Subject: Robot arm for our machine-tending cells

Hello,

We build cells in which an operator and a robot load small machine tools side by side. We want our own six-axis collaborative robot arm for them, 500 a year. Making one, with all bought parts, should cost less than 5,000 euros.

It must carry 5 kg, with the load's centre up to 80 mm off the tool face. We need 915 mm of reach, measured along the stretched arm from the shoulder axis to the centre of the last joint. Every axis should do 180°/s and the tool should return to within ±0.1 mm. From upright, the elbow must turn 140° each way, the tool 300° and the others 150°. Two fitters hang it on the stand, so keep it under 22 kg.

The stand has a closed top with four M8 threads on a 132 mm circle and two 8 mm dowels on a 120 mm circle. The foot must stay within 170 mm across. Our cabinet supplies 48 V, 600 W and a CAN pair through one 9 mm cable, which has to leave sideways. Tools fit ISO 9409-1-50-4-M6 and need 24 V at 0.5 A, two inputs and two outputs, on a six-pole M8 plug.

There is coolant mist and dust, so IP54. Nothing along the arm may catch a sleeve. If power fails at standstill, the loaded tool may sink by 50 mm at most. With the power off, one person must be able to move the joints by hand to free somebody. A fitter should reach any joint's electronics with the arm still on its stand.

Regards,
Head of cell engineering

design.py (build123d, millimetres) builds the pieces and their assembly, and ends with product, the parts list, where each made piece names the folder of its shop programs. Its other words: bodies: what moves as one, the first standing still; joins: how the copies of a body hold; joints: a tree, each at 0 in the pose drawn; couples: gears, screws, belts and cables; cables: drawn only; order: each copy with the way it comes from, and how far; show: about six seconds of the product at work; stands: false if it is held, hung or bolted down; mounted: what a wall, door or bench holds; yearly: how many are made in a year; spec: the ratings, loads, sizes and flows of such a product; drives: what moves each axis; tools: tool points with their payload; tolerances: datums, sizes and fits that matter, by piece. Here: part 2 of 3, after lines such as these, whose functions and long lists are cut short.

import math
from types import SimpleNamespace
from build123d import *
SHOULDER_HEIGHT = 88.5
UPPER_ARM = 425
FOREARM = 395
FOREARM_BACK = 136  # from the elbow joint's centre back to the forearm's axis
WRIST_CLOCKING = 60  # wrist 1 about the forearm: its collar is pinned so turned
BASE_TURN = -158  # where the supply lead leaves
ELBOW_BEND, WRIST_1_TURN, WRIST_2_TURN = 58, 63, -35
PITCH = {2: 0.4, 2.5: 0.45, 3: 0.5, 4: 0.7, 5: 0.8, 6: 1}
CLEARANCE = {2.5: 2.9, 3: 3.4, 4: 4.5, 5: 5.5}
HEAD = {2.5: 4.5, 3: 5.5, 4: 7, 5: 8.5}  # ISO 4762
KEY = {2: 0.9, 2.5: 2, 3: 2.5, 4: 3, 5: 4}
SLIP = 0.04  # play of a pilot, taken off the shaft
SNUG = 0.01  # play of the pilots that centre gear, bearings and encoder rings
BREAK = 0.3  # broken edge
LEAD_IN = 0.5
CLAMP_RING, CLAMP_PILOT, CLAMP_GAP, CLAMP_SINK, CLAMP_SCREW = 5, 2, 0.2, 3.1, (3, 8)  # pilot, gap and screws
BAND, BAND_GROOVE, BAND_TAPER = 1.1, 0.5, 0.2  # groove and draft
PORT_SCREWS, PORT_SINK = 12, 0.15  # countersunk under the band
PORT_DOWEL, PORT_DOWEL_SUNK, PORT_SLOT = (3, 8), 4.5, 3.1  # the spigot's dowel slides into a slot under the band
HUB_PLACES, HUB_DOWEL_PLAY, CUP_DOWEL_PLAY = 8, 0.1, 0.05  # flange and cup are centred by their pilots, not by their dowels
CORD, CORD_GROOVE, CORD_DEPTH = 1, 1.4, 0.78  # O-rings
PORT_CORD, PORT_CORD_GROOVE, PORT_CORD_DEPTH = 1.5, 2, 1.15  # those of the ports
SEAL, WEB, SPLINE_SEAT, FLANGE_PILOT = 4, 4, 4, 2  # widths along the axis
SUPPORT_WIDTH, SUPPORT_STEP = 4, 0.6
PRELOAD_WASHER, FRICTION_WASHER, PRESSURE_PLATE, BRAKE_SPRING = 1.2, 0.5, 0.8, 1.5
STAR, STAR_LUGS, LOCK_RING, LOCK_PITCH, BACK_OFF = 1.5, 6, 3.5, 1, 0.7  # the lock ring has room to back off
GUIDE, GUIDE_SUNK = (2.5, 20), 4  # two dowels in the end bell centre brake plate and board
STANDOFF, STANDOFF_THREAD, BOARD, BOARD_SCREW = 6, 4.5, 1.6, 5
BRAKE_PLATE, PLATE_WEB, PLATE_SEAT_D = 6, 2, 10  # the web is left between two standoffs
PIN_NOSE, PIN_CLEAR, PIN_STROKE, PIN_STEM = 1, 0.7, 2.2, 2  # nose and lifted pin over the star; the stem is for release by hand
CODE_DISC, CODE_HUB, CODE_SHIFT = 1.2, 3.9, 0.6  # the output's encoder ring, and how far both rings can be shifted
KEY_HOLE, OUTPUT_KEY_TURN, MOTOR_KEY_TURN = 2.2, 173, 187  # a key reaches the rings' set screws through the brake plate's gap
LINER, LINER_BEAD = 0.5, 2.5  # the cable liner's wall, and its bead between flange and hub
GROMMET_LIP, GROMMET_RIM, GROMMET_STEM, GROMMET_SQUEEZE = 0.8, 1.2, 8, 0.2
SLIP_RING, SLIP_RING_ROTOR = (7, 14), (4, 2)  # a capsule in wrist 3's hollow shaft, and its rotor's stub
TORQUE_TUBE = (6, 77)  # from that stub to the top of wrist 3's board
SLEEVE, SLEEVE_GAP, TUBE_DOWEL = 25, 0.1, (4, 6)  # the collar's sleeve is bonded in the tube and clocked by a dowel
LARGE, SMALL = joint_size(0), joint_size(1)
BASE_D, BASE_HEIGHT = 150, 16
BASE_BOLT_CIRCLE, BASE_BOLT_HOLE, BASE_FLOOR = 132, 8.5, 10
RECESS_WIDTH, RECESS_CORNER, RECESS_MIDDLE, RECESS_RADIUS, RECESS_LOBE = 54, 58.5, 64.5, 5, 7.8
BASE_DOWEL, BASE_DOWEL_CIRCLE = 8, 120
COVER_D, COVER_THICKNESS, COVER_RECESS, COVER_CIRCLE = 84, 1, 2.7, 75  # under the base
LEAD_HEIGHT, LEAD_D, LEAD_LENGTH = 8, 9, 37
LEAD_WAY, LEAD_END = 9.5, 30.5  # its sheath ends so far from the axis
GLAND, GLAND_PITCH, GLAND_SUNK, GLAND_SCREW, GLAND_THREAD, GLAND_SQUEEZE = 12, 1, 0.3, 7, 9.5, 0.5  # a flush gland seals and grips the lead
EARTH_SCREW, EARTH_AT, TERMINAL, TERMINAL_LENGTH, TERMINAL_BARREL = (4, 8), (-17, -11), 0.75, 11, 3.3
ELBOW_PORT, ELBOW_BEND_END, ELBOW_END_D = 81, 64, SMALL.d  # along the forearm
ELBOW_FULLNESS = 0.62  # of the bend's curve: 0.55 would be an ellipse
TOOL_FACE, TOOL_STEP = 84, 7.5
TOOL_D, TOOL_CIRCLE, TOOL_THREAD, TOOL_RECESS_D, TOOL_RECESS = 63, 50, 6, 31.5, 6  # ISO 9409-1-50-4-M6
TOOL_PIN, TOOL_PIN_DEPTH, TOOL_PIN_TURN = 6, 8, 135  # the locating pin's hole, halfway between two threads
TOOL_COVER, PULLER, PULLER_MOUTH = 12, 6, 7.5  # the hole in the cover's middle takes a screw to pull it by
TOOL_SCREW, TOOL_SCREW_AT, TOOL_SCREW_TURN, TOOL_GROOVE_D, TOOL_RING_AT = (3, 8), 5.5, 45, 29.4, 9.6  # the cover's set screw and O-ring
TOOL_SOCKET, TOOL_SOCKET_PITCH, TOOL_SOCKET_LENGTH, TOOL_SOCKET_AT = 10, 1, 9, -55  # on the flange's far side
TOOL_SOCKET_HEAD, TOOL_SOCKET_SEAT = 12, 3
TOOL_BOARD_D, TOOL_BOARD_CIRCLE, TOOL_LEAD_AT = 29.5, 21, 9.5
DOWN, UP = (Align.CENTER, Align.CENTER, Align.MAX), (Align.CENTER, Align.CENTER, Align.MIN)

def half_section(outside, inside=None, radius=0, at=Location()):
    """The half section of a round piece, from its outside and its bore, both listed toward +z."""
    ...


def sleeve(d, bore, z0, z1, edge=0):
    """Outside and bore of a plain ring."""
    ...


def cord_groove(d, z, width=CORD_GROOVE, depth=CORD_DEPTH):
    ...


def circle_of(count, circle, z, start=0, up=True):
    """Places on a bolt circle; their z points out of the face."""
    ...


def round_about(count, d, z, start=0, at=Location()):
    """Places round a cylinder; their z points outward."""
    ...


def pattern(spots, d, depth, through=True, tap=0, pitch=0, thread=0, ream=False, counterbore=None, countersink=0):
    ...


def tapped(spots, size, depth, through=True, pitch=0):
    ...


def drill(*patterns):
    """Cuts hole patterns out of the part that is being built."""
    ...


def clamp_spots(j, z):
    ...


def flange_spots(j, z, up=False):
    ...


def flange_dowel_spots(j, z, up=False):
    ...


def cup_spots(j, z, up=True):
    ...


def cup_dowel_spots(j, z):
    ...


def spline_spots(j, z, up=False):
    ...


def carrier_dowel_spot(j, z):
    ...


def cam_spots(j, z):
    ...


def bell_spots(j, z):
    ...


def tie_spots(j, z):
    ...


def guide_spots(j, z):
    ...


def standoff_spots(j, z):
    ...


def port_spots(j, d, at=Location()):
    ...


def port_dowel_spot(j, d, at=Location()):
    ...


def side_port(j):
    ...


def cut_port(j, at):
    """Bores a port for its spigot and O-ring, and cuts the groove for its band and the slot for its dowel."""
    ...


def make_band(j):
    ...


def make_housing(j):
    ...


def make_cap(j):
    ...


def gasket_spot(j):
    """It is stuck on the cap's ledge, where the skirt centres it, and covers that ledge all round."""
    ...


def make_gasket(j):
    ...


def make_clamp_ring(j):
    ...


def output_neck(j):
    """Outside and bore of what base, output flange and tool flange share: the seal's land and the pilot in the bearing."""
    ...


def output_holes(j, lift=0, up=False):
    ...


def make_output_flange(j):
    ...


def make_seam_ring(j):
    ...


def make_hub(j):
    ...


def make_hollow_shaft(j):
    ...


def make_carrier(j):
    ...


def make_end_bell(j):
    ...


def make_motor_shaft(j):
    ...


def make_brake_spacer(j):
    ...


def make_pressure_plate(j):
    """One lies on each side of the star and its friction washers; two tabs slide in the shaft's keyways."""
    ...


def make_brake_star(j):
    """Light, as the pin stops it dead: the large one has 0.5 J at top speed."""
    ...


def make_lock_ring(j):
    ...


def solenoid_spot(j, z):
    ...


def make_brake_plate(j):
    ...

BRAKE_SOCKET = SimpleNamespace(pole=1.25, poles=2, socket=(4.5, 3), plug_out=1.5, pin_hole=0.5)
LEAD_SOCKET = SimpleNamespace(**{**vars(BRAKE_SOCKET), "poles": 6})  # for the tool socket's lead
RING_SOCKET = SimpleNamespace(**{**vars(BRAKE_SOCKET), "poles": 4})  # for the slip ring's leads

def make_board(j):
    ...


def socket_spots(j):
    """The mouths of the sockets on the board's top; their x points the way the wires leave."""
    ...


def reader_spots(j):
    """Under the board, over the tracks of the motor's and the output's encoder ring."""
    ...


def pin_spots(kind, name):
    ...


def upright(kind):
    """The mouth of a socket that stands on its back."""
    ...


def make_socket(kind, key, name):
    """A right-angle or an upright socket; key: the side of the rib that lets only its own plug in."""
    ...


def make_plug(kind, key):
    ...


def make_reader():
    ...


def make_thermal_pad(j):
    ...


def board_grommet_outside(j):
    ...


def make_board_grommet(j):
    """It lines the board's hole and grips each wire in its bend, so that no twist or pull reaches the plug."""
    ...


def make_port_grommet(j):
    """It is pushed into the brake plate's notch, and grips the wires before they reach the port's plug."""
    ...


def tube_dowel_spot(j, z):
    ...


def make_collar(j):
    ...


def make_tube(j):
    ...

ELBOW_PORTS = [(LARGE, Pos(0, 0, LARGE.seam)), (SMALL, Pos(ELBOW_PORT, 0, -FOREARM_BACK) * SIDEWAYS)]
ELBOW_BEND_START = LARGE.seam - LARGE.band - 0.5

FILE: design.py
def elbow_body(wall=0, past=0):
    """The elbow's outside or, with a wall, the room in it; past: how far each end runs on beyond its face."""
    start, full = ELBOW_BEND_START - 2 * wall, ELBOW_FULLNESS - 0.008 * wall
    radii = r0, r1 = LARGE.d / 2 - wall, ELBOW_END_D / 2 - wall

    def stream(inward, aside):
        x, z = inward * r0, inward * r1 - FOREARM_BACK
        return [(x, aside * r0, start), (x, aside * r0, start + full * (z - start)), (ELBOW_BEND_END + full * (x - ELBOW_BEND_END), aside * r1, z), (ELBOW_BEND_END, aside * r1, z)]

    faces = [Face.make_bezier_surface([stream(inward, 0), stream(inward, aside), stream(0, aside)], [[weight] * 4 for weight in (1, math.sqrt(0.5), 1)])
             for inward in (1, -1) for aside in (1, -1)]
    for (j, at), r, length in zip(ELBOW_PORTS, radii, (LARGE.seam - start, ELBOW_PORT - ELBOW_BEND_END)):
        mouth = j.spigot_d / 2 - 2 if wall else r  # a ledge is left for the spigot to stop on
        line = [(r, -length), *([(mouth, 6 - length)] if wall else []), (mouth, past), (0, past)]
        faces += Shell.revolve(at * Wire.make_polygon([(x, 0, z) for x, z in line], close=False), 360, Axis(at.position, Plane(at).z_dir)).faces()
    return Solid(Shell(faces))


def elbow_room():
    return elbow_body(LARGE.wall, 20)


def make_elbow():
    with BuildPart() as elbow:
        add(elbow_body())
        add(elbow_room(), mode=Mode.SUBTRACT)
        for j, at in ELBOW_PORTS:
            cut_port(j, at)
    return elbow.part


# ---------------------------------------------------------------- base
def base_profile():
    j = LARGE
    outside, bore = ([(d, z + SHOULDER_HEIGHT, *edge) for d, z, *edge in corners] for corners in output_neck(j))
    neck = SHOULDER_HEIGHT + j.seam
    return ([(BASE_D, 0, LEAD_IN), (BASE_D, BASE_HEIGHT, LEAD_IN), (j.d, BASE_HEIGHT), (j.d, neck, BREAK), (j.spigot_d - SLIP, neck), *outside],
            [(COVER_D, 0, BREAK), (COVER_D, COVER_RECESS), (j.flange_pocket, COVER_RECESS, LEAD_IN), *bore])


def base_recess():
    """One of the four three-lobed recesses for the stand's bolts."""
    with BuildSketch() as recess:
        Polygon((BASE_D, -RECESS_WIDTH / 2), (BASE_D, RECESS_WIDTH / 2), (RECESS_CORNER, RECESS_WIDTH / 2), (RECESS_MIDDLE, 0), (RECESS_CORNER, -RECESS_WIDTH / 2), align=None)
        fillet(recess.vertices().group_by(Axis.X)[0], RECESS_RADIUS)
        with Locations((BASE_BOLT_CIRCLE / 2, 0)):
            Circle(RECESS_LOBE)
    return recess.sketch


def recess_spots(z):
    return circle_of(4, 0, z, 45)


def cover_spots(z):
    return circle_of(4, COVER_CIRCLE, z, 45, up=False)


BASE_ROOF = SHOULDER_HEIGHT + LARGE.flange_seat
LEAD_AT = round_about(1, BASE_D, LEAD_HEIGHT)[0]
EARTH_SPOT = Pos(*EARTH_AT, BASE_ROOF) * Rot(180, 0, 0)


def base_holes():
    return [*output_holes(LARGE, SHOULDER_HEIGHT), tapped([EARTH_SPOT], EARTH_SCREW[0], LARGE.flange_floor + FLANGE_PILOT),
            pattern(circle_of(4, BASE_BOLT_CIRCLE, 0, 45, up=False), BASE_BOLT_HOLE, BASE_FLOOR),
            pattern(circle_of(2, BASE_DOWEL_CIRCLE, 0, 90, up=False), BASE_DOWEL, 8, through=False, ream=True), tapped(cover_spots(COVER_RECESS), 2.5, 6, through=False),
            pattern([LEAD_AT], LEAD_WAY, (BASE_D - LARGE.flange_pocket) / 2 + 1), tapped([LEAD_AT], GLAND, GLAND_THREAD, through=False, pitch=GLAND_PITCH)]


def make_base():
    with BuildPart() as base:
        revolve(half_section(*base_profile()), Axis.Z)
        for spot in recess_spots(BASE_FLOOR):
            extrude(spot * base_recess(), BASE_HEIGHT - BASE_FLOOR, dir=(0, 0, 1), mode=Mode.SUBTRACT)
        drill(*base_holes())
    return base.part


def make_base_cover():
    with BuildPart() as cover:
        with BuildSketch():
            Circle(COVER_D / 2 - 0.5)
            with PolarLocations(COVER_CIRCLE / 2, 4, 45):
                Circle(CLEARANCE[2.5] / 2, mode=Mode.SUBTRACT)
        extrude(amount=COVER_THICKNESS)
    return cover.part


def make_supply_lead():
    # It runs on to the control box
    with BuildPart() as lead:
        revolve(half_section([(LEAD_D, LEAD_END - BASE_D / 2), (LEAD_D, LEAD_LENGTH, LEAD_IN)]), Axis.Z)
    return lead.part


def make_gland_screw():
    with BuildPart() as screw:
        revolve(half_section([(GLAND, -GLAND_SCREW, LEAD_IN), (GLAND, 0)], [(LEAD_D + 0.2, -GLAND_SCREW), (LEAD_D + 0.2, 0, BREAK)]), Axis.Z)
        Box(GLAND + 1, 1.5, 1.5, align=DOWN, mode=Mode.SUBTRACT)  # for a sleeve key
    return screw.part


def make_gland_seal():
    """As the screw squeezes it onto the lead."""
    with BuildPart() as seal:
        revolve(half_section(*sleeve(GLAND - GLAND_PITCH, LEAD_D - GLAND_SQUEEZE, -GLAND_THREAD - 3 * GLAND_PITCH, -GLAND_SUNK - GLAND_SCREW)), Axis.Z)
    return seal.part


def make_earth_terminal():
    size, barrel = EARTH_SCREW[0], 4.8
    with BuildPart() as terminal:
        with BuildSketch():
            Circle(size)
            Rectangle(TERMINAL_LENGTH - barrel + 0.6, 0.85 * TERMINAL_BARREL, align=(Align.MIN, Align.CENTER))
            Circle(size / 2 + 0.15, mode=Mode.SUBTRACT)
        extrude(amount=TERMINAL)
        with BuildSketch(Plane.YZ.offset(TERMINAL_LENGTH)):
            with Locations((0, TERMINAL_BARREL / 2 + 0.05)):
                Circle(TERMINAL_BARREL / 2)
                Circle(TERMINAL_BARREL / 2 - TERMINAL, mode=Mode.SUBTRACT)
        extrude(amount=-barrel)
    return terminal.part


# ---------------------------------------------------------------- tool flange
TOOL_COVER_FACE = TOOL_RECESS - TOOL_FACE
TOOL_COVER_SEAT = TOOL_COVER_FACE + TOOL_COVER
TOOL_BOARD_0 = TOOL_COVER_SEAT + STANDOFF
TOOL_BOARD_1 = TOOL_BOARD_0 + BOARD
TOOL_SOCKET_SPOT = round_about(1, SMALL.d, TOOL_SOCKET_AT)[0]


def tool_flange_profile():
    j = SMALL
    outside, bore = output_neck(j)
    step = TOOL_STEP - TOOL_FACE
    return ([(TOOL_D, -TOOL_FACE, LEAD_IN), (TOOL_D, step), (j.d, step, LEAD_IN), (j.d, j.seam, BREAK), (j.spigot_d - SLIP, j.seam), *outside],
            [(TOOL_RECESS_D, -TOOL_FACE, LEAD_IN), (TOOL_RECESS_D, TOOL_COVER_SEAT), (j.flange_pocket, TOOL_COVER_SEAT), *bore])


def tool_pin_spot():
    return circle_of(1, TOOL_CIRCLE, -TOOL_FACE, TOOL_PIN_TURN, up=False)


def tool_flange_holes():
    way = pattern([TOOL_SOCKET_SPOT], TOOL_SOCKET - TOOL_SOCKET_PITCH, (SMALL.d - SMALL.flange_pocket) / 2 + 1, through=False, tap=TOOL_SOCKET, pitch=TOOL_SOCKET_PITCH,
                  thread=TOOL_SOCKET_SEAT + TOOL_SOCKET_LENGTH + 2, counterbore=(TOOL_SOCKET_HEAD, TOOL_SOCKET_SEAT))
    return [tapped(circle_of(4, TOOL_CIRCLE, -TOOL_FACE, up=False), TOOL_THREAD, 10, through=False),
            pattern(tool_pin_spot(), TOOL_PIN, TOOL_PIN_DEPTH, through=False, ream=True), *output_holes(SMALL, up=True), way]


def tool_screw_spot(d):
    return round_about(1, d, TOOL_COVER_FACE + TOOL_SCREW_AT, TOOL_SCREW_TURN)


def tool_screw_holes():
    """The way for the key, and the thread at its end."""
    size, length = TOOL_SCREW
    start = TOOL_RECESS_D + 2 * length
    return [pattern(tool_screw_spot(SMALL.d), size + 1, (SMALL.d - start) / 2, through=False), tapped(tool_screw_spot(start), size, length + 0.3)]


def make_tool_flange():
    with BuildPart() as flange:
        revolve(half_section(*tool_flange_profile()), Axis.Z)
        drill(*tool_flange_holes(), *tool_screw_holes())
    return flange.part


def tool_cover_profile():
    d, half = TOOL_RECESS_D - SLIP, TOOL_SCREW[0] / 2 + 0.1
    groove = [(d, TOOL_SCREW_AT - half), (TOOL_GROOVE_D, TOOL_SCREW_AT - half), (TOOL_GROOVE_D, TOOL_SCREW_AT + half), (d, TOOL_SCREW_AT + half)]
    return [(d, 0, 0.2), *groove, *cord_groove(d, TOOL_RING_AT), (d, TOOL_COVER, BREAK)], [(0, 0), (0, TOOL_COVER)]


def tool_board_spots(z):
    return circle_of(2, TOOL_BOARD_CIRCLE, z, 90)


def tool_cover_holes():
    puller = tapped([Rot(180, 0, 0)], PULLER, PULLER, through=False)
    puller.countersink = PULLER_MOUTH
    return [puller, tapped(tool_board_spots(TOOL_COVER), SMALL.bell_screw[0], STANDOFF + 1, through=False)]


def make_tool_cover():
    with BuildPart() as cover:
        revolve(half_section(*tool_cover_profile()), Axis.Z)
        drill(*tool_cover_holes())
    return cover.part


def make_tool_socket():
    """IEC 61076-2-104, M8 with six poles; its head lies flush."""
    head, top = TOOL_SOCKET_HEAD - 0.2, TOOL_SOCKET_SEAT - 0.5
    with BuildPart() as socket:
        revolve(half_section([(TOOL_SOCKET, -TOOL_SOCKET_LENGTH, LEAD_IN), (TOOL_SOCKET, 0), (head, 0), (head, top, BREAK)],
                        [(0, -TOOL_SOCKET_LENGTH), (0, top - 0.5), (5.3, top - 0.5), (5.3, top - 6), (8, top - 6), (8, top)]), Axis.Z)
        with Locations(Pos(0, 0, top)), PolarLocations(head / 2, 2):
            Box(head - 7, 1.2, 1, align=DOWN, mode=Mode.SUBTRACT)  # for a sleeve key
        drill(pattern([Pos(0, 0, top - 0.5), *circle_of(5, 3.4, top - 0.5)], 0.7, 4))
    return socket.part


def make_slip_ring_bush():
    """It holds the slip ring in the liner's mouth."""
    rim, stem, bore = SMALL.flange_hole + 2, SMALL.hollow_bore - 2 * LINER + GROMMET_SQUEEZE, SLIP_RING[0] - GROMMET_SQUEEZE
    with BuildPart() as bush:
        revolve(half_section([(rim, -GROMMET_RIM), (rim, 0), (stem, 0), (stem, GROMMET_STEM, LEAD_IN)], [(bore, -GROMMET_RIM), (bore, GROMMET_STEM)]), Axis.Z)
    return bush.part


def make_slip_ring_case():
    (d, length), bore = SLIP_RING, SLIP_RING_ROTOR[0] + SLIP
    with BuildPart() as case:
        revolve(half_section([(d, 0, BREAK), (d, length, BREAK)], [(0, 0), (0, 2), (bore, 2), (bore, length)]), Axis.Z)
    return case.part


def make_slip_ring_rotor():
    # Rings and brushes are left out
    d, stub = SLIP_RING_ROTOR
    with BuildPart() as rotor:
        revolve(half_section([(d, 2), (d, SLIP_RING[1] + stub, 0.2)]), Axis.Z)
    return rotor.part


def make_torque_tube():
    """It keeps the slip ring's rotor from turning with the tool, so that the leads inside it carry no torque."""
    d, length = TORQUE_TUBE
    return make_ring(d, SLIP_RING_ROTOR[0] + SLIP, length, 0.2)


def make_torque_tube_grommet():
    """It grips the tube in the hole of wrist 3's board."""
    bore = TORQUE_TUBE[0] - 2 * GROMMET_SQUEEZE
    with BuildPart() as grommet:
        revolve(half_section(board_grommet_outside(SMALL), [(bore, -GROMMET_LIP), (bore, BOARD + GROMMET_LIP)]), Axis.Z)
    return grommet.part


def tool_board_sockets():
    """The slip ring's leads come down the axis, and the tool socket's lead from the side."""
    return dict(upright=(RING_SOCKET, Pos(0, 0, TOOL_BOARD_1)), lead=(LEAD_SOCKET, Pos(TOOL_LEAD_AT, 0, TOOL_BOARD_1)))


def tool_board_outline():
    with BuildSketch() as outline:
        Circle(TOOL_BOARD_D / 2)
    return outline.sketch


def tool_board_holes():
    return [pattern(tool_board_spots(BOARD), SMALL.bell_screw[0] + 0.2, BOARD),
            *(pattern([Pos(0, 0, -TOOL_BOARD_0) * spot * pin for pin in pin_spots(kind, name)], kind.pin_hole, BOARD) for name, (kind, spot) in tool_board_sockets().items())]


def make_tool_board():
    with BuildPart() as board:
        extrude(tool_board_outline(), BOARD)
        drill(*tool_board_holes())
    return board.part


# ---------------------------------------------------------------- bought parts of a joint
def make_ring(d, bore, height, edge=0):
    with BuildPart() as ring:
        revolve(half_section(*sleeve(d, bore, 0, height, edge)), Axis.Z)
    return ring.part


def make_liner(j):
    d, bore, bead, under = j.hollow_bore - 0.1, j.hollow_bore - 2 * LINER, j.hollow_d + 2 * LINER_BEAD, j.hub_0 - LINER
    with BuildPart() as liner:
        revolve(half_section([(d, j.flange_seat), (d, under), (bead, under), (bead, j.hub_0), (d, j.hub_0), (d, j.code_1)], [(bore, j.flange_seat), (bore, j.code_1)]), Axis.Z)
    return liner.part


def make_roller_ring(j, outer):
    # The rollers are one ridge on the inner ring
    (bore, d, width), p, h = j.roller, j.roller_pitch, 0.707 * j.roller_d
    if outer:
        profile = [(d, 0, 0.6), (d, width, 0.6)], [(p + 0.5, 0), (p + 0.5, width / 2 - h), (p + 0.5 + 2 * h, width / 2), (p + 0.5, width / 2 + h), (p + 0.5, width)]
    else:
        profile = [(p - 0.5, 0), (p - 0.5, width / 2 - h), (p, width / 2 - h), (p + 2 * h, width / 2), (p, width / 2 + h), (p - 0.5, width / 2 + h), (p - 0.5, width)], [(bore, 0, 0.6), (bore, width, 0.6)]
    with BuildPart() as ring:
        revolve(half_section(*profile), Axis.Z)
    return ring.part


def make_ball_ring(bore, d, width, outer):
    # Balls and shields go with the outer ring
    inner, shoulder = bore + 0.32 * (d - bore), d - 0.32 * (d - bore)
    if outer:
        profile = [(d, 0, BREAK), (d, width, BREAK)], [(shoulder, 0), (shoulder, 0.3), (inner + 0.1, 0.3), (inner + 0.1, width - 0.3), (shoulder, width - 0.3), (shoulder, width)]
    else:
        profile = [(inner, 0), (inner, width)], [(bore, 0, 0.2), (bore, width, 0.2)]
    with BuildPart() as ring:
        revolve(half_section(*profile), Axis.Z)
    return ring.part


def make_lip_seal(shaft, d):
    """Its open side, with the lip, faces +z."""
    room = d - shaft
    with BuildPart() as seal:
        revolve(half_section([(d, 0, 0.4), (d, SEAL, BREAK), (d - 0.25 * room, SEAL), (d - 0.25 * room, 1.2), (shaft + 0.4 * room, 1.2), (shaft + 0.35 * room, SEAL - 0.4)],
                        [(shaft + 0.25 * room, 0), (shaft, 2.6), (shaft, 2.9), (shaft + 0.12 * room, SEAL - 0.4)]), Axis.Z)
    return seal.part


def make_o_ring(bore, cord=CORD):
    with BuildPart() as ring:
        Torus((bore + cord) / 2, cord / 2)
    return ring.part


def make_wave_washer(d, bore, sheet, height, waves):
    """At its working height."""
    rise, turns = (height - sheet) / 2, [math.radians(30 * k / waves) for k in range(12 * waves)]
    edges = [Edge.make_spline([(r * math.cos(a), r * math.sin(a), rise + rise * math.cos(waves * a)) for a in turns], periodic=True) for r in (bore / 2, d / 2)]
    with BuildPart() as washer:
        extrude(Face.make_surface_from_curves(*edges), sheet, dir=(0, 0, 1))
    return washer.part


def make_circular_spline(j):
    with BuildPart() as spline:
        revolve(half_section(*sleeve(j.spline_d - SNUG, j.cup_bore + 4 * j.cup_wall + 0.3, 0, j.spline, 0.4)), Axis.Z)
        drill(tapped(spline_spots(j, 0), j.spline_screw[0], j.spline))
    return spline.part


def make_flexspline(j):
    d, rim, floor = j.cup_bore + 2 * j.cup_wall, j.cup + j.spline - 0.5, 1 + j.cup_wall
    with BuildPart() as cup:
        revolve(half_section([(j.boss_d, 0), (j.boss_d, 1), (d, 1, 1.2), (d, j.cup - 1), (d + 2 * j.cup_wall, j.cup), (d + 2 * j.cup_wall, rim)],
                        [(j.hollow_d, 0, BREAK), (j.hollow_d, j.boss, BREAK), (j.boss_d, j.boss), (j.boss_d, floor), (j.cup_bore, floor, 1), (j.cup_bore, rim)]), Axis.Z)
        drill(pattern(cup_spots(j, j.boss), CLEARANCE[j.cup_screw[0]], j.boss), pattern(cup_dowel_spots(j, j.boss), j.hub_dowel[0] + CUP_DOWEL_PLAY, j.boss))
    return cup.part


def make_wave_generator(j):
    # The cam with its flexible bearing; the oval, a few tenths, and the gear's teeth are left round
    nose, balls, ball = j.ball[0] - 1, 0.86 * j.cup_bore, 0.07 * j.cup_bore
    floor = j.cam - j.cam_recess
    with BuildPart() as cam:
        revolve(half_section([(j.cup_bore - 0.1, 0, LEAD_IN), (j.cup_bore - 0.1, j.cam, BREAK)], [(j.shaft_bore, 0), (j.shaft_bore, floor), (nose, floor), (nose, j.cam, BREAK)]), Axis.Z)
        for z in (0, j.cam - 1):  # the gap between the races
            revolve(half_section(*sleeve(balls + ball * 0.8, balls - ball * 0.8, z, z + 1)), Axis.Z, mode=Mode.SUBTRACT)
        drill(pattern(cam_spots(j, 0), CLEARANCE[j.cam_screw[0]], floor))
    return cam.part


def make_stator(j):
    with BuildPart() as stack:
        revolve(half_section([(j.stator_d, 0, 0.2), (j.stator_d, j.stack)], [(j.stator_bore, 0), (j.stator_bore, j.stack)]), Axis.Z)
        with PolarLocations(j.stator_bore / 2, 18):
            Box(2.4, 1.2, j.stack, align=UP, mode=Mode.SUBTRACT)  # slot mouths
    return stack.part


def make_windings(j):
    d, bore = j.stator_d - 2 * j.winding_rim, j.stator_bore + 2.6
    with BuildPart() as windings:
        for face, end in ((0, -j.winding), (j.stack, j.stack + j.winding)):
            revolve(half_section([(d, face), (d, end, 0.25 * j.winding)], [(bore, face), (bore, end, 0.25 * j.winding)]), Axis.Z)
            with Locations((0, 0, end)), PolarLocations((d + bore) / 4, 18, 10):
                Box((d - bore) / 2 + 2, 0.8, 1.4 * j.winding, mode=Mode.SUBTRACT)  # between the coils
    return windings.part


def make_rotor(j):
    d, length = j.stator_bore - 1.2, j.rotor_1 - j.rotor_0
    with BuildPart() as rotor:
        revolve(half_section([(d, 0), (d, length)], [(j.rotor_bore, 0, BREAK), (j.rotor_bore, length, BREAK)]), Axis.Z)
        with PolarLocations(d / 2, 20):
            Box((d - j.rotor_bore) / 2, 0.5, length, align=UP, mode=Mode.SUBTRACT)  # between the magnets
    return rotor.part


def make_motor_code_ring(j):
    with BuildPart() as ring:
        revolve(half_section(*sleeve(j.lock_d, j.code_bore, j.code_0, j.code_1, 0.2)), Axis.Z)
        drill(tapped(round_about(1, j.lock_d, j.motor_key, MOTOR_KEY_TURN), j.set_screw[0], (j.lock_d - j.code_bore) / 2 + 0.2))
    return ring.part


def make_output_code_ring(j):
    """Its hub stands in the motor shaft's bore, and its disc, with a master and a nonius track, over that shaft's end."""
    hub, under = j.hollow_d + 2 * j.set_screw[1] + 0.2, j.code_1 - CODE_DISC
    with BuildPart() as ring:
        revolve(half_section([(hub, j.code_hub), (hub, under), (j.code_d, under), (j.code_d, j.code_1)], [(j.hollow_d, j.code_hub, 0.2), (j.hollow_d, j.code_1)]), Axis.Z)
        drill(tapped(round_about(1, hub, j.output_key, OUTPUT_KEY_TURN), j.set_screw[0], j.set_screw[1] + 0.3))
    return ring.part


def solenoid_nose(j):
    """How far it reaches down from its seat: it guides the pin to just over the star."""
    return j.solenoid_0 - j.star_0 - STAR - PIN_NOSE


def make_solenoid(j):
    (d, length), size, nose = j.solenoid, j.solenoid_thread[0], solenoid_nose(j)
    guide, room, stem = j.pin_d + 0.05, j.pin_d + 2, PIN_STEM + 0.1
    with BuildPart() as body:
        revolve(half_section([(size, -nose, BREAK), (size, 0), (d, 0), (d, length, LEAD_IN)],
                        [(guide, -nose), (guide, 1), (room, 1), (room, length - 1.5), (stem, length - 1.5), (stem, length)]), Axis.Z)
    return body.part


def make_brake_pin(j):
    """Drawn in, as the coil holds it while the arm has power. With the cap off, its knob lifts it by hand."""
    tip, plunger, top = PIN_CLEAR - PIN_NOSE - solenoid_nose(j), j.pin_d + 1.9, j.solenoid[1] - 1.5
    knob = j.solenoid[1] + PIN_STROKE + 0.5
    with BuildPart() as pin:
        revolve(half_section([(j.pin_d, tip, BREAK), (j.pin_d, 1 + PIN_STROKE), (plunger, 1 + PIN_STROKE), (plunger, top), (PIN_STEM, top),
                              (PIN_STEM, knob), (2.5 * PIN_STEM, knob), (2.5 * PIN_STEM, knob + 1, BREAK)]), Axis.Z)
    return pin.part


def set_screw_spots(j):
    """In the lock ring, the motor's encoder ring and the output's."""
    seats = (j.ball[0], j.lock_0 + LOCK_RING / 2, 0), (j.code_bore - SNUG, j.motor_key, MOTOR_KEY_TURN), (j.hollow_d - SNUG, j.output_key, OUTPUT_KEY_TURN)
    return [round_about(1, d + 2 * j.set_screw[1], z, turn)[0] for d, z, turn in seats]


def make_standoff(size):
    flats, run_out = size + 2.5, 1.5 * PITCH[size]
    with BuildPart() as standoff:
        Cylinder(0.59 * flats, STANDOFF, align=UP)
        chamfer(standoff.edges().filter_by(GeomType.CIRCLE), 0.08 * flats)
        with BuildSketch():
            RegularPolygon(flats / 2, 6, major_radius=False, rotation=30)
        extrude(amount=STANDOFF, mode=Mode.INTERSECT)
        neck = size - 1.3 * PITCH[size]
        revolve(half_section([(size, -STANDOFF, 0.6 * PITCH[size]), (size, -run_out), (neck, -run_out), (neck, 0)]), Axis.Z)
        drill(pattern([Pos(0, 0, STANDOFF)], size, STANDOFF_THREAD))
    return standoff.part


def hex_socket(size, z, depth):
    with BuildSketch(Plane.XY.offset(z)) as socket:
        RegularPolygon(size / 2, 6, major_radius=False)
    extrude(socket.sketch, -depth, mode=Mode.SUBTRACT)


def make_cap_screw(size, length):
    with BuildPart() as screw:
        revolve(half_section([(size, -length, 0.12 * size), (size, 0), (HEAD[size], 0), (HEAD[size], size, 0.1 * size)]), Axis.Z)
        hex_socket(KEY[size], size, 0.55 * size)
    return screw.part


def make_countersunk_screw(size, length):
    with BuildPart() as screw:
        revolve(half_section([(size, -length, 0.1 * size), (size, -0.62 * size), (2.24 * size, 0)]), Axis.Z)
        hex_socket(size / 2 + 0.5, 0, 0.44 * size)
    return screw.part


def make_button_screw():
    with BuildPart() as screw:
        revolve(half_section([(2.5, -5, BREAK), (2.5, 0), (4.7, 0), (4.7, 0.3), (3.8, 0.95), (1.9, 1.4)]), Axis.Z)
        hex_socket(1.5, 1.4, 0.9)
    return screw.part


def make_set_screw(size, length):
    with BuildPart() as screw:
        revolve(half_section([(size, -length, 0.12 * size), (size, 0)]), Axis.Z)
        hex_socket(size / 2, 0, 0.6 * size)
    return screw.part


def make_dowel(d, length):
    with BuildPart() as dowel:
        revolve(half_section([(d, 0, d / 10), (d, length, d / 10)]), Axis.Z)
    return dowel.part


# ---------------------------------------------------------------- the chain of joints
def next_housing(output):
    """The small housing whose port sits on a small joint's output."""
    return output * Pos(0, 0, SMALL.seam) * side_port(SMALL).inverse()


def direction(at, x, y, z):
    return (at * Pos(x, y, z)).position - at.position


def numbers(vector):
    return [round(value, 5) for value in vector]


def axis(j, name, housing, output, housing_link, output_link, drawn, swing, sense=1):
    """drawn: its angle from the straight-up pose; swing: its range each way from there; sense: whether it counts about +z or -z."""
    return SimpleNamespace(**locals())


BASE_AT = Rot(0, 0, BASE_TURN)
J1_AT = Pos(0, 0, SHOULDER_HEIGHT) * Rot(0, 0, -90)
J2_AT = J1_AT * side_port(LARGE) * Pos(0, 0, -LARGE.seam)
J3_AT = J2_AT * Pos(UPPER_ARM, 0, 0) * Rot(0, 0, 180)
ELBOW_AT = J3_AT * Rot(0, 0, 180 - ELBOW_BEND)
J4_AT = ELBOW_AT * Pos(FOREARM, 0, -FOREARM_BACK) * Rot(-WRIST_CLOCKING, 0, 0) * Rot(0, 180, 0)
J5_AT = next_housing(J4_AT * Rot(0, 0, WRIST_1_TURN))
J6_AT = next_housing(J5_AT * Rot(0, 0, WRIST_2_TURN))
AXES = J1, J2, J3, J4, J5, J6 = [
    axis(LARGE, "base", J1_AT, BASE_AT * Pos(0, 0, SHOULDER_HEIGHT), "shoulder link", "base", 0, 180),
    axis(LARGE, "shoulder", J2_AT, J2_AT, "upper arm", "shoulder link", 0, 175, -1),
    axis(LARGE, "elbow", J3_AT, ELBOW_AT, "upper arm", "forearm", ELBOW_BEND, 160, -1),
    axis(SMALL, "wrist 1", J4_AT, J4_AT * Rot(0, 0, WRIST_1_TURN), "forearm", "wrist 1 link", WRIST_1_TURN, 180),
    axis(SMALL, "wrist 2", J5_AT, J5_AT * Rot(0, 0, WRIST_2_TURN), "wrist 1 link", "wrist 2 link", WRIST_2_TURN, 180),
    axis(SMALL, "wrist 3", J6_AT, J6_AT, "wrist 2 link", "tool", 0, 360),
]
LINKS = ["base", "shoulder link", "upper arm", "forearm", "wrist 1 link", "wrist 2 link", "tool"]
PORTS = ([SimpleNamespace(j=a.j, at=a.housing * side_port(a.j), link=a.housing_link) for a in AXES[:3]]  # from the base out
         + [SimpleNamespace(j=j, at=ELBOW_AT * at, link="forearm") for j, at in ELBOW_PORTS]
         + [SimpleNamespace(j=a.j, at=a.housing * side_port(a.j), link=a.housing_link) for a in AXES[3:]])
COLLAR_PORTS, FLANGE_AXES, WIRED_AXES = [PORTS[k] for k in (1, 2, 4, 5)], AXES[1:5], AXES[:5]
SLIP_RING_AT = J6.output * Pos(0, 0, SMALL.flange_seat - GROMMET_RIM)
TOOL_BOARD_AT = J6.output * Rot(0, 0, 180) * Pos(0, 0, TOOL_BOARD_1)  # its top; the lead's plug faces away from the tool socket, which stores that lead's slack


def housed(j, piece, *spots, axes=AXES):
    """Copies of a piece in each housing of that size; a number stands for a station on the axis."""
    return [a.housing * spot_of(spot) * piece for a in axes if a.j is j for spot in spots or [0]]


def driven(j, piece, *spots, axes=AXES):
    """Copies of a piece on each output of that size."""
    return [a.output * spot_of(spot) * piece for a in axes if a.j is j for spot in spots or [0]]


def ported(j, piece, *spots, ports=PORTS):
    """Copies of a piece in each port of that size."""
    return [port.at * spot_of(spot) * piece for port in ports if port.j is j for spot in spots or [0]]


def in_tool(piece, *spots):
    """Copies of a piece in the tool flange."""
    return [J6.output * spot * piece for spot in spots]


def spot_of(spot):
    return spot if isinstance(spot, Location) else Pos(0, 0, spot)


def sunk(spots, depth):
    return [spot * Pos(0, 0, -depth) for spot in spots]


if __name__ == "__main__":
    assembly = Compound(children=[
        BASE_AT * make_base(),  # Base-1
        BASE_AT * Pos(0, 0, COVER_RECESS - COVER_THICKNESS) * make_base_cover(),  # Base cover-1
        *[BASE_AT * spot * screw for screw in [make_button_screw()] for spot in cover_spots(COVER_RECESS - COVER_THICKNESS)],  # Base cover screw
        BASE_AT * LEAD_AT * make_supply_lead(),  # Supply lead-1
        BASE_AT * LEAD_AT * make_gland_seal(),  # Gland seal-1
        BASE_AT * LEAD_AT * Pos(0, 0, -GLAND_SUNK) * make_gland_screw(),  # Gland screw-1
        BASE_AT * EARTH_SPOT * make_earth_terminal(),  # Earth terminal-1
        BASE_AT * EARTH_SPOT * Pos(0, 0, TERMINAL) * make_cap_screw(*EARTH_SCREW),  # Earth screw-1
        COLLAR_PORTS[0].at * Pos(0, 0, LARGE.collar) * make_tube(LARGE),  # Upper arm tube-1
        ELBOW_AT * make_elbow(),  # Elbow-1
        COLLAR_PORTS[2].at * Pos(0, 0, SMALL.collar) * make_tube(SMALL),  # Forearm tube-1
        J6.output * make_tool_flange(),  # Tool flange-1
        J6.output * Pos(0, 0, TOOL_COVER_FACE) * make_tool_cover(),  # Tool cover-1

        J6.output * TOOL_SOCKET_SPOT * Pos(0, 0, -TOOL_SOCKET_SEAT) * make_tool_socket(),  # Tool socket-1
        J6.output * Pos(0, 0, SMALL.flange_seat) * make_slip_ring_bush(),  # Slip ring bush-1
        SLIP_RING_AT * make_slip_ring_case(),  # Slip ring case-1
        SLIP_RING_AT * make_slip_ring_rotor(),  # Slip ring rotor-1
        J6.housing * Pos(0, 0, SMALL.board_1 - TORQUE_TUBE[1]) * make_torque_tube(),  # Torque tube-1
        J6.housing * Pos(0, 0, SMALL.board_0) * make_torque_tube_grommet(),  # Torque tube grommet-1
        TOOL_BOARD_AT * Pos(0, 0, -BOARD) * make_tool_board(),  # Tool board-1
        TOOL_BOARD_AT * make_socket(RING_SOCKET, 1, "upright"),  # Tool harness socket-1
        TOOL_BOARD_AT * upright(RING_SOCKET) * make_plug(RING_SOCKET, 1),  # Tool harness plug-1
        TOOL_BOARD_AT * Pos(TOOL_LEAD_AT, 0, 0) * make_socket(LEAD_SOCKET, 1, "lead"),  # Tool lead socket-1
        TOOL_BOARD_AT * Pos(TOOL_LEAD_AT, 0, 0) * make_plug(LEAD_SOCKET, 1),  # Tool lead plug-1
        J6.output * Pos(0, 0, TOOL_COVER_FACE + TOOL_RING_AT) * make_o_ring(TOOL_RECESS_D - 2 * CORD_DEPTH - SLIP),  # Tool cover O-ring-1
        J6.output * tool_screw_spot(TOOL_GROOVE_D + 2 * TOOL_SCREW[1])[0] * make_set_screw(*TOOL_SCREW),  # Tool cover screw-1
        *housed(LARGE, make_housing(LARGE)),  # Large housing
        *housed(LARGE, make_cap(LARGE)),  # Large cap
        *housed(LARGE, make_gasket(LARGE), gasket_spot(LARGE)),  # Large cap gasket
        *ported(LARGE, make_band(LARGE)),  # Large seam band
        *driven(LARGE, make_seam_ring(LARGE), LARGE.seam),  # Large seam ring
        *ported(LARGE, make_collar(LARGE), ports=COLLAR_PORTS),  # Large collar
        *ported(LARGE, make_dowel(*TUBE_DOWEL), *sunk(tube_dowel_spot(LARGE, LARGE.collar + SLEEVE / 2), TUBE_DOWEL[1]), ports=COLLAR_PORTS),  # Large tube dowel
        *ported(LARGE, make_countersunk_screw(*LARGE.port_screw), *port_spots(LARGE, LARGE.d - 2 * (BAND_GROOVE + PORT_SINK))),  # Large port screw
        *ported(LARGE, make_dowel(*PORT_DOWEL), *sunk(port_dowel_spot(LARGE, LARGE.spigot_d), PORT_DOWEL_SUNK)),  # Large port dowel
        *ported(LARGE, make_o_ring(LARGE.port_groove_d, PORT_CORD), -LARGE.port_ring_at),  # Large port O-ring
        *driven(LARGE, make_output_flange(LARGE), axes=FLANGE_AXES),  # Large output flange
        *driven(LARGE, make_cap_screw(*LARGE.flange_screw), *flange_spots(LARGE, LARGE.flange_seat)),  # Large flange screw
        *housed(LARGE, make_clamp_ring(LARGE)),  # Large bearing clamp ring
        *housed(LARGE, make_o_ring(LARGE.roller[1] - SLIP), LARGE.front - CLAMP_GAP + CORD / 2),  # Large clamp O-ring
        *housed(LARGE, make_cap_screw(*CLAMP_SCREW), *clamp_spots(LARGE, LARGE.nose + CLAMP_SINK)),  # Large clamp screw, thread lock
        *housed(LARGE, make_lip_seal(LARGE.land_d, LARGE.land_d + 10), LARGE.nose + 1.5),  # Large output seal
        *housed(LARGE, make_roller_ring(LARGE, outer=True), LARGE.roller_0),  # Large crossed roller outer ring
        *driven(LARGE, make_roller_ring(LARGE, outer=False), LARGE.roller_0),  # Large crossed roller inner ring
        *driven(LARGE, make_hub(LARGE)),  # Large output hub
        *driven(LARGE, make_o_ring(LARGE.roller[0] - 2 * CORD_DEPTH - SNUG), LARGE.roller_1 - 4),  # Large hub O-ring
        *driven(LARGE, make_dowel(*LARGE.hub_dowel), *flange_dowel_spots(LARGE, LARGE.hub_0 + LARGE.flange_dowel_sunk), *cup_dowel_spots(LARGE, LARGE.hub_1 - LARGE.cup_dowel_sunk)),  # Large hub dowel
        *driven(LARGE, make_flexspline(LARGE), LARGE.hub_1),  # Large flexspline
        *driven(LARGE, make_hollow_shaft(LARGE)),  # Large hollow shaft
        *driven(LARGE, make_cap_screw(*LARGE.cup_screw), *cup_spots(LARGE, LARGE.boss_1 + LARGE.hollow_flange)),  # Large flexspline screw
        *driven(LARGE, make_liner(LARGE)),  # Large cable liner
        *housed(LARGE, make_circular_spline(LARGE), LARGE.spline_0),  # Large circular spline
        *housed(LARGE, make_cap_screw(*LARGE.spline_screw), *spline_spots(LARGE, LARGE.web_1, up=True)),  # Large spline screw
        *housed(LARGE, make_wave_generator(LARGE), LARGE.cam_1 - LARGE.cam),  # Large wave generator
        *housed(LARGE, make_cap_screw(*LARGE.cam_screw), *cam_spots(LARGE, LARGE.cam_1 - LARGE.cam)),  # Large wave generator screw
        *housed(LARGE, make_carrier(LARGE)),  # Large stator carrier
        *housed(LARGE, make_dowel(*LARGE.dowel), *carrier_dowel_spot(LARGE, LARGE.web_1 - 3 + LARGE.dowel[1])),  # Large carrier dowel
        *housed(LARGE, make_lip_seal(LARGE.ball[0], LARGE.motor_seal_d), Pos(0, 0, LARGE.carrier_0 + SEAL) * Rot(180, 0, 0)),  # Large motor seal
        *housed(LARGE, make_ball_ring(*LARGE.ball, outer=True), LARGE.front_ball, LARGE.rear_ball),  # Large motor bearing outer ring
        *housed(LARGE, make_ball_ring(*LARGE.ball, outer=False), LARGE.front_ball, LARGE.rear_ball),  # Large motor bearing inner ring
        *housed(LARGE, make_stator(LARGE), LARGE.stack_0),  # Large stator
        *housed(LARGE, make_windings(LARGE), LARGE.stack_0),  # Large stator windings
        *housed(LARGE, make_rotor(LARGE), LARGE.rotor_0),  # Large rotor
        *housed(LARGE, make_motor_shaft(LARGE)),  # Large motor shaft
        *housed(LARGE, make_wave_washer(LARGE.ball[1] - 0.6, LARGE.outer_ring_d - 1, 0.35, PRELOAD_WASHER, LARGE.waves), LARGE.preload),  # Large preload washer
        *housed(LARGE, make_end_bell(LARGE)),  # Large end bell
        *housed(LARGE, make_cap_screw(*LARGE.bell_screw), *bell_spots(LARGE, LARGE.bell_1)),  # Large end bell screw
        *housed(LARGE, make_cap_screw(*LARGE.tie_screw), *tie_spots(LARGE, LARGE.bell_1)),  # Large motor screw
        *housed(LARGE, make_dowel(*GUIDE), *guide_spots(LARGE, LARGE.bell_1 - GUIDE_SUNK)),  # Large board dowel
        *housed(LARGE, make_brake_spacer(LARGE)),  # Large brake spacer
        *housed(LARGE, make_pressure_plate(LARGE), LARGE.spacer_1, LARGE.spring_0 - PRESSURE_PLATE),  # Large pressure plate
        *housed(LARGE, make_ring(LARGE.lock_d, LARGE.ball[0] + 0.2, FRICTION_WASHER), LARGE.star_0 - FRICTION_WASHER, LARGE.star_0 + STAR),  # Large friction washer
        *housed(LARGE, make_brake_star(LARGE), LARGE.star_0),  # Large brake star
        *housed(LARGE, make_wave_washer(LARGE.lock_d - 0.4, LARGE.ball[0] + 0.8, LARGE.brake_sheet, LARGE.spring_height, LARGE.brake_waves), *LARGE.spring_seats),  # Large brake wave spring
        *housed(LARGE, make_lock_ring(LARGE), LARGE.lock_0),  # Large lock ring
        *housed(LARGE, make_set_screw(*LARGE.set_screw), *set_screw_spots(LARGE)),  # Large set screw
        *housed(LARGE, make_standoff(LARGE.bell_screw[0]), *standoff_spots(LARGE, LARGE.bell_1), *standoff_spots(LARGE, LARGE.plate_0 + PLATE_WEB)),  # Large standoff
        *housed(LARGE, make_brake_plate(LARGE), LARGE.plate_0),  # Large brake plate
        *housed(LARGE, make_solenoid(LARGE), *solenoid_spot(LARGE, LARGE.solenoid_0)),  # Large brake solenoid
        *housed(LARGE, make_brake_pin(LARGE), *solenoid_spot(LARGE, LARGE.solenoid_0)),  # Large brake pin
        *housed(LARGE, make_ball_ring(LARGE.hollow_d, LARGE.support_d, SUPPORT_WIDTH, outer=True), LARGE.support_0),  # Large support bearing outer ring
        *driven(LARGE, make_ball_ring(LARGE.hollow_d, LARGE.support_d, SUPPORT_WIDTH, outer=False), LARGE.support_0),  # Large support bearing inner ring
        *housed(LARGE, make_motor_code_ring(LARGE)),  # Large motor encoder ring
        *housed(LARGE, make_output_code_ring(LARGE)),  # Large output encoder ring
        *housed(LARGE, make_reader(), *reader_spots(LARGE)),  # Large encoder reader
        *housed(LARGE, make_thermal_pad(LARGE), Pos(*LARGE.pad[:2], LARGE.plate_1)),  # Large thermal pad
        *housed(LARGE, make_board(LARGE), LARGE.board_0),  # Large drive board
        *housed(LARGE, make_board_grommet(LARGE), LARGE.board_0),  # Large board grommet
        *housed(LARGE, make_port_grommet(LARGE), LARGE.plate_0),  # Large port grommet
        *housed(LARGE, make_cap_screw(LARGE.bell_screw[0], BOARD_SCREW), *standoff_spots(LARGE, LARGE.board_1)),  # Large board screw
        *housed(LARGE, make_socket(LARGE, 1, "port"), socket_spots(LARGE)["port"], socket_spots(LARGE)["shaft"]),  # Large harness socket
        *housed(LARGE, make_plug(LARGE, 1), socket_spots(LARGE)["port"], socket_spots(LARGE)["shaft"]),  # Large harness plug
        *housed(LARGE, make_socket(LARGE, -1, "motor"), socket_spots(LARGE)["motor"]),  # Large motor socket
        *housed(LARGE, make_plug(LARGE, -1), socket_spots(LARGE)["motor"]),  # Large motor plug
        *housed(LARGE, make_socket(BRAKE_SOCKET, 1, "brake"), socket_spots(LARGE)["brake"]),  # Large brake socket
        *housed(LARGE, make_plug(BRAKE_SOCKET, 1), socket_spots(LARGE)["brake"]),  # Large brake plug
        *housed(SMALL, make_housing(SMALL)),  # Small housing
        *housed(SMALL, make_cap(SMALL)),  # Small cap
        *housed(SMALL, make_gasket(SMALL), gasket_spot(SMALL)),  # Small cap gasket
        *ported(SMALL, make_band(SMALL)),  # Small seam band
        *driven(SMALL, make_seam_ring(SMALL), SMALL.seam),  # Small seam ring
        *ported(SMALL, make_collar(SMALL), ports=COLLAR_PORTS),  # Small collar
        *ported(SMALL, make_dowel(*TUBE_DOWEL), *sunk(tube_dowel_spot(SMALL, SMALL.collar + SLEEVE / 2), TUBE_DOWEL[1]), ports=COLLAR_PORTS),  # Small tube dowel
        *ported(SMALL, make_countersunk_screw(*SMALL.port_screw), *port_spots(SMALL, SMALL.d - 2 * (BAND_GROOVE + PORT_SINK))),  # Small port screw
        *ported(SMALL, make_dowel(*PORT_DOWEL), *sunk(port_dowel_spot(SMALL, SMALL.spigot_d), PORT_DOWEL_SUNK)),  # Small port dowel
        *ported(SMALL, make_o_ring(SMALL.port_groove_d, PORT_CORD), -SMALL.port_ring_at),  # Small port O-ring
        *driven(SMALL, make_output_flange(SMALL), axes=FLANGE_AXES),  # Small output flange
        *driven(SMALL, make_cap_screw(*SMALL.flange_screw), *flange_spots(SMALL, SMALL.flange_seat)),  # Small flange screw
        *housed(SMALL, make_clamp_ring(SMALL)),  # Small bearing clamp ring
        *housed(SMALL, make_o_ring(SMALL.roller[1] - SLIP), SMALL.front - CLAMP_GAP + CORD / 2),  # Small clamp O-ring
        *housed(SMALL, make_cap_screw(*CLAMP_SCREW), *clamp_spots(SMALL, SMALL.nose + CLAMP_SINK)),  # Small clamp screw, thread lock
        *housed(SMALL, make_lip_seal(SMALL.land_d, SMALL.land_d + 10), SMALL.nose + 1.5),  # Small output seal
        *housed(SMALL, make_roller_ring(SMALL, outer=True), SMALL.roller_0),  # Small crossed roller outer ring
        *driven(SMALL, make_roller_ring(SMALL, outer=False), SMALL.roller_0),  # Small crossed roller inner ring
        *driven(SMALL, make_hub(SMALL)),  # Small output hub
        *driven(SMALL, make_o_ring(SMALL.roller[0] - 2 * CORD_DEPTH - SNUG), SMALL.roller_1 - 4),  # Small hub O-ring
        *driven(SMALL, make_dowel(*SMALL.hub_dowel), *flange_dowel_spots(SMALL, SMALL.hub_0 + SMALL.flange_dowel_sunk), *cup_dowel_spots(SMALL, SMALL.hub_1 - SMALL.cup_dowel_sunk)),  # Small hub dowel
        *driven(SMALL, make_flexspline(SMALL), SMALL.hub_1),  # Small flexspline
        *driven(SMALL, make_hollow_shaft(SMALL)),  # Small hollow shaft
        *driven(SMALL, make_cap_screw(*SMALL.cup_screw), *cup_spots(SMALL, SMALL.boss_1 + SMALL.hollow_flange)),  # Small flexspline screw
        *driven(SMALL, make_liner(SMALL)),  # Small cable liner
        *housed(SMALL, make_circular_spline(SMALL), SMALL.spline_0),  # Small circular spline
        *housed(SMALL, make_cap_screw(*SMALL.spline_screw), *spline_spots(SMALL, SMALL.web_1, up=True)),  # Small spline screw
        *housed(SMALL, make_wave_generator(SMALL), SMALL.cam_1 - SMALL.cam),  # Small wave generator
        *housed(SMALL, make_cap_screw(*SMALL.cam_screw), *cam_spots(SMALL, SMALL.cam_1 - SMALL.cam)),  # Small wave generator screw
        *housed(SMALL, make_carrier(SMALL)),  # Small stator carrier
        *housed(SMALL, make_dowel(*SMALL.dowel), *carrier_dowel_spot(SMALL, SMALL.web_1 - 3 + SMALL.dowel[1])),  # Small carrier dowel
        *housed(SMALL, make_lip_seal(SMALL.ball[0], SMALL.motor_seal_d), Pos(0, 0, SMALL.carrier_0 + SEAL) * Rot(180, 0, 0)),  # Small motor seal
        *housed(SMALL, make_ball_ring(*SMALL.ball, outer=True), SMALL.front_ball, SMALL.rear_ball),  # Small motor bearing outer ring
        *housed(SMALL, make_ball_ring(*SMALL.ball, outer=False), SMALL.front_ball, SMALL.rear_ball),  # Small motor bearing inner ring
        *housed(SMALL, make_stator(SMALL), SMALL.stack_0),  # Small stator
        *housed(SMALL, make_windings(SMALL), SMALL.stack_0),  # Small stator windings
        *housed(SMALL, make_rotor(SMALL), SMALL.rotor_0),  # Small rotor
        *housed(SMALL, make_motor_shaft(SMALL)),  # Small motor shaft
        *housed(SMALL, make_wave_washer(SMALL.ball[1] - 0.6, SMALL.outer_ring_d - 1, 0.35, PRELOAD_WASHER, SMALL.waves), SMALL.preload),  # Small preload washer
        *housed(SMALL, make_end_bell(SMALL)),  # Small end bell
        *housed(SMALL, make_cap_screw(*SMALL.bell_screw), *bell_spots(SMALL, SMALL.bell_1)),  # Small end bell screw
        *housed(SMALL, make_cap_screw(*SMALL.tie_screw), *tie_spots(SMALL, SMALL.bell_1)),  # Small motor screw
        *housed(SMALL, make_dowel(*GUIDE), *guide_spots(SMALL, SMALL.bell_1 - GUIDE_SUNK)),  # Small board dowel
        *housed(SMALL, make_brake_spacer(SMALL)),  # Small brake spacer
        *housed(SMALL, make_pressure_plate(SMALL), SMALL.spacer_1, SMALL.spring_0 - PRESSURE_PLATE),  # Small pressure plate
        *housed(SMALL, make_ring(SMALL.lock_d, SMALL.ball[0] + 0.2, FRICTION_WASHER), SMALL.star_0 - FRICTION_WASHER, SMALL.star_0 + STAR),  # Small friction washer
        *housed(SMALL, make_brake_star(SMALL), SMALL.star_0),  # Small brake star
        *housed(SMALL, make_wave_washer(SMALL.lock_d - 0.4, SMALL.ball[0] + 0.8, SMALL.brake_sheet, SMALL.spring_height, SMALL.brake_waves), *SMALL.spring_seats),  # Small brake wave spring
        *housed(SMALL, make_lock_ring(SMALL), SMALL.lock_0),  # Small lock ring
        *housed(SMALL, make_set_screw(*SMALL.set_screw), *set_screw_spots(SMALL)),  # Small set screw
        *housed(SMALL, make_standoff(SMALL.bell_screw[0]), *standoff_spots(SMALL, SMALL.bell_1), *standoff_spots(SMALL, SMALL.plate_0 + PLATE_WEB)) + in_tool(make_standoff(SMALL.bell_screw[0]), *tool_board_spots(TOOL_COVER_SEAT)),  # Small standoff
        *housed(SMALL, make_brake_plate(SMALL), SMALL.plate_0),  # Small brake plate
        *housed(SMALL, make_solenoid(SMALL), *solenoid_spot(SMALL, SMALL.solenoid_0)),  # Small brake solenoid
        *housed(SMALL, make_brake_pin(SMALL), *solenoid_spot(SMALL, SMALL.solenoid_0)),  # Small brake pin
        *housed(SMALL, make_ball_ring(SMALL.hollow_d, SMALL.support_d, SUPPORT_WIDTH, outer=True), SMALL.support_0),  # Small support bearing outer ring
        *driven(SMALL, make_ball_ring(SMALL.hollow_d, SMALL.support_d, SUPPORT_WIDTH, outer=False), SMALL.support_0),  # Small support bearing inner ring
        *housed(SMALL, make_motor_code_ring(SMALL)),  # Small motor encoder ring
        *housed(SMALL, make_output_code_ring(SMALL)),  # Small output encoder ring
        *housed(SMALL, make_reader(), *reader_spots(SMALL)),  # Small encoder reader
        *housed(SMALL, make_thermal_pad(SMALL), Pos(*SMALL.pad[:2], SMALL.plate_1)),  # Small thermal pad
        *housed(SMALL, make_board(SMALL), SMALL.board_0),  # Small drive board
        *housed(SMALL, make_board_grommet(SMALL), SMALL.board_0, axes=WIRED_AXES),  # Small board grommet
        *housed(SMALL, make_port_grommet(SMALL), SMALL.plate_0),  # Small port grommet
        *housed(SMALL, make_cap_screw(SMALL.bell_screw[0], BOARD_SCREW), *standoff_spots(SMALL, SMALL.board_1)) + in_tool(make_cap_screw(SMALL.bell_screw[0], BOARD_SCREW), *tool_board_spots(TOOL_BOARD_1)),  # Small board screw
        *housed(SMALL, make_socket(SMALL, 1, "port"), socket_spots(SMALL)["port"], socket_spots(SMALL)["shaft"]),  # Small harness socket
        *housed(SMALL, make_plug(SMALL, 1), socket_spots(SMALL)["port"], socket_spots(SMALL)["shaft"]),  # Small harness plug
        *housed(SMALL, make_socket(SMALL, -1, "motor"), socket_spots(SMALL)["motor"]),  # Small motor socket
        *housed(SMALL, make_plug(SMALL, -1), socket_spots(SMALL)["motor"]),  # Small motor plug
        *housed(SMALL, make_socket(BRAKE_SOCKET, 1, "brake"), socket_spots(SMALL)["brake"]),  # Small brake socket
        *housed(SMALL, make_plug(BRAKE_SOCKET, 1), socket_spots(SMALL)["brake"]),  # Small brake plug
    ])


# ---------------------------------------------------------------- names of the copies
def counts(j):
    """How many of a piece one joint or port has, where that is more than one."""
    return {"port screw": PORT_SCREWS, "flange screw": j.hub_screws, "clamp screw, thread lock": j.clamp_screws, "flexspline screw": j.hub_screws, "spline screw": j.spline_screws,
            "wave generator screw": 4, "end bell screw": 2, "motor screw": 4, "board dowel": 2, "board screw": 4, "standoff": 8, "motor bearing outer ring": 2, "motor bearing inner ring": 2,
            "hub dowel": 4, "set screw": 3, "pressure plate": 2, "friction washer": 2, "brake wave spring": j.brake_springs, "encoder reader": 2, "harness socket": 2, "harness plug": 2}


def of(owner, *roles):
    """The copies of these pieces in one joint or port."""
    names = []
    for role in roles:
        family = {"output flange": FLANGE_AXES, "board grommet": WIRED_AXES, "collar": COLLAR_PORTS, "tube dowel": COLLAR_PORTS}.get(role, PORTS if hasattr(owner, "link") else AXES)
        count = counts(owner.j).get(role, 1)
        for k, member in enumerate(member for member in family if member.j is owner.j):
            names += [f"{owner.j.name} {role}-{k * count + n + 1}" for n in range(count) if member is owner]
    return names


def of_tool(role, count):
    """The tool flange's copies of a piece that the small joints have too; they follow those of wrist 3."""
    last = int(of(J6, role)[-1].rsplit("-")[-1])
    return [f"{SMALL.name} {role}-{last + n + 1}" for n in range(count)]


ON_HOUSING = ("housing", "cap", "cap gasket", "bearing clamp ring", "clamp O-ring", "clamp screw, thread lock", "output seal", "crossed roller outer ring", "circular spline", "spline screw",
              "stator carrier", "carrier dowel", "motor seal", "motor bearing outer ring", "stator", "stator windings", "preload washer", "end bell", "end bell screw", "motor screw",
              "board dowel", "standoff", "brake plate", "brake solenoid", "encoder reader", "thermal pad", "drive board", "board screw", "board grommet", "port grommet",
              "harness socket", "harness plug", "motor socket", "motor plug", "brake socket", "brake plug")
ON_OUTPUT = ("seam ring", "output flange", "flange screw", "crossed roller inner ring", "output hub", "hub O-ring", "hub dowel", "flexspline", "hollow shaft", "flexspline screw",
             "cable liner", "support bearing inner ring", "output encoder ring")
ON_ROTOR = ("motor shaft", "rotor", "motor bearing inner ring", "wave generator", "wave generator screw", "brake spacer", "pressure plate", "friction washer", "brake star",
            "brake wave spring", "lock ring", "motor encoder ring", "support bearing outer ring")
ON_PORT = ("seam band", "collar", "tube dowel", "port screw", "port dowel", "port O-ring")


def bodies():
    links = {link: [] for link in LINKS}
    links["base"] += ["Base-1", "Base cover-1", "Supply lead-1", "Gland seal-1", "Gland screw-1", "Earth terminal-1", "Earth screw-1", *(f"Base cover screw-{n + 1}" for n in range(4))]
    links["upper arm"] += ["Upper arm tube-1"]
    links["forearm"] += ["Elbow-1", "Forearm tube-1"]
    links["tool"] += ["Tool flange-1", "Tool cover-1", "Tool socket-1", "Tool cover O-ring-1", "Tool cover screw-1", "Tool board-1", "Tool harness socket-1", "Tool lead socket-1", "Tool lead plug-1",
                      "Tool harness plug-1", "Slip ring bush-1", "Slip ring case-1", *of_tool("standoff", 2), *of_tool("board screw", 2)]
    links[J6.housing_link] += ["Slip ring rotor-1", "Torque tube-1", "Torque tube grommet-1"]
    for a in AXES:
        links[a.housing_link] += of(a, *ON_HOUSING)
        links[a.output_link] += of(a, *ON_OUTPUT) + of(a, "set screw")[2:]
        links[f"{a.name} rotor"], links[f"{a.name} brake pin"] = of(a, *ON_ROTOR) + of(a, "set screw")[:2], of(a, "brake pin")
    for port in PORTS:
        links[port.link] += of(port, *ON_PORT)
    return links


# ---------------------------------------------------------------- pieces
def thread(male, d, pitch, start, end):
    return {"male": male, "d": d, "pitch": pitch, "from": [0, 0, start], "to": [0, 0, end]}


def made(name, material, finish, **more):
    return {name: {"folder": name.lower().replace(" ", "_"), "material": material, "finish": finish, **more}}


def bought(name, sold_as, material=None, finish=None, **more):
    return {name: {"bought": sold_as, **({"material": material, "finish": finish} if material else {}), **more}}


def female(spots, size, depth):
    """The tapped holes of a bought part."""
    return [{"male": False, "d": size, "pitch": PITCH[size], "from": numbers(spot.position), "to": numbers(inner.position)} for spot, inner in zip(spots, sunk(spots, depth))]
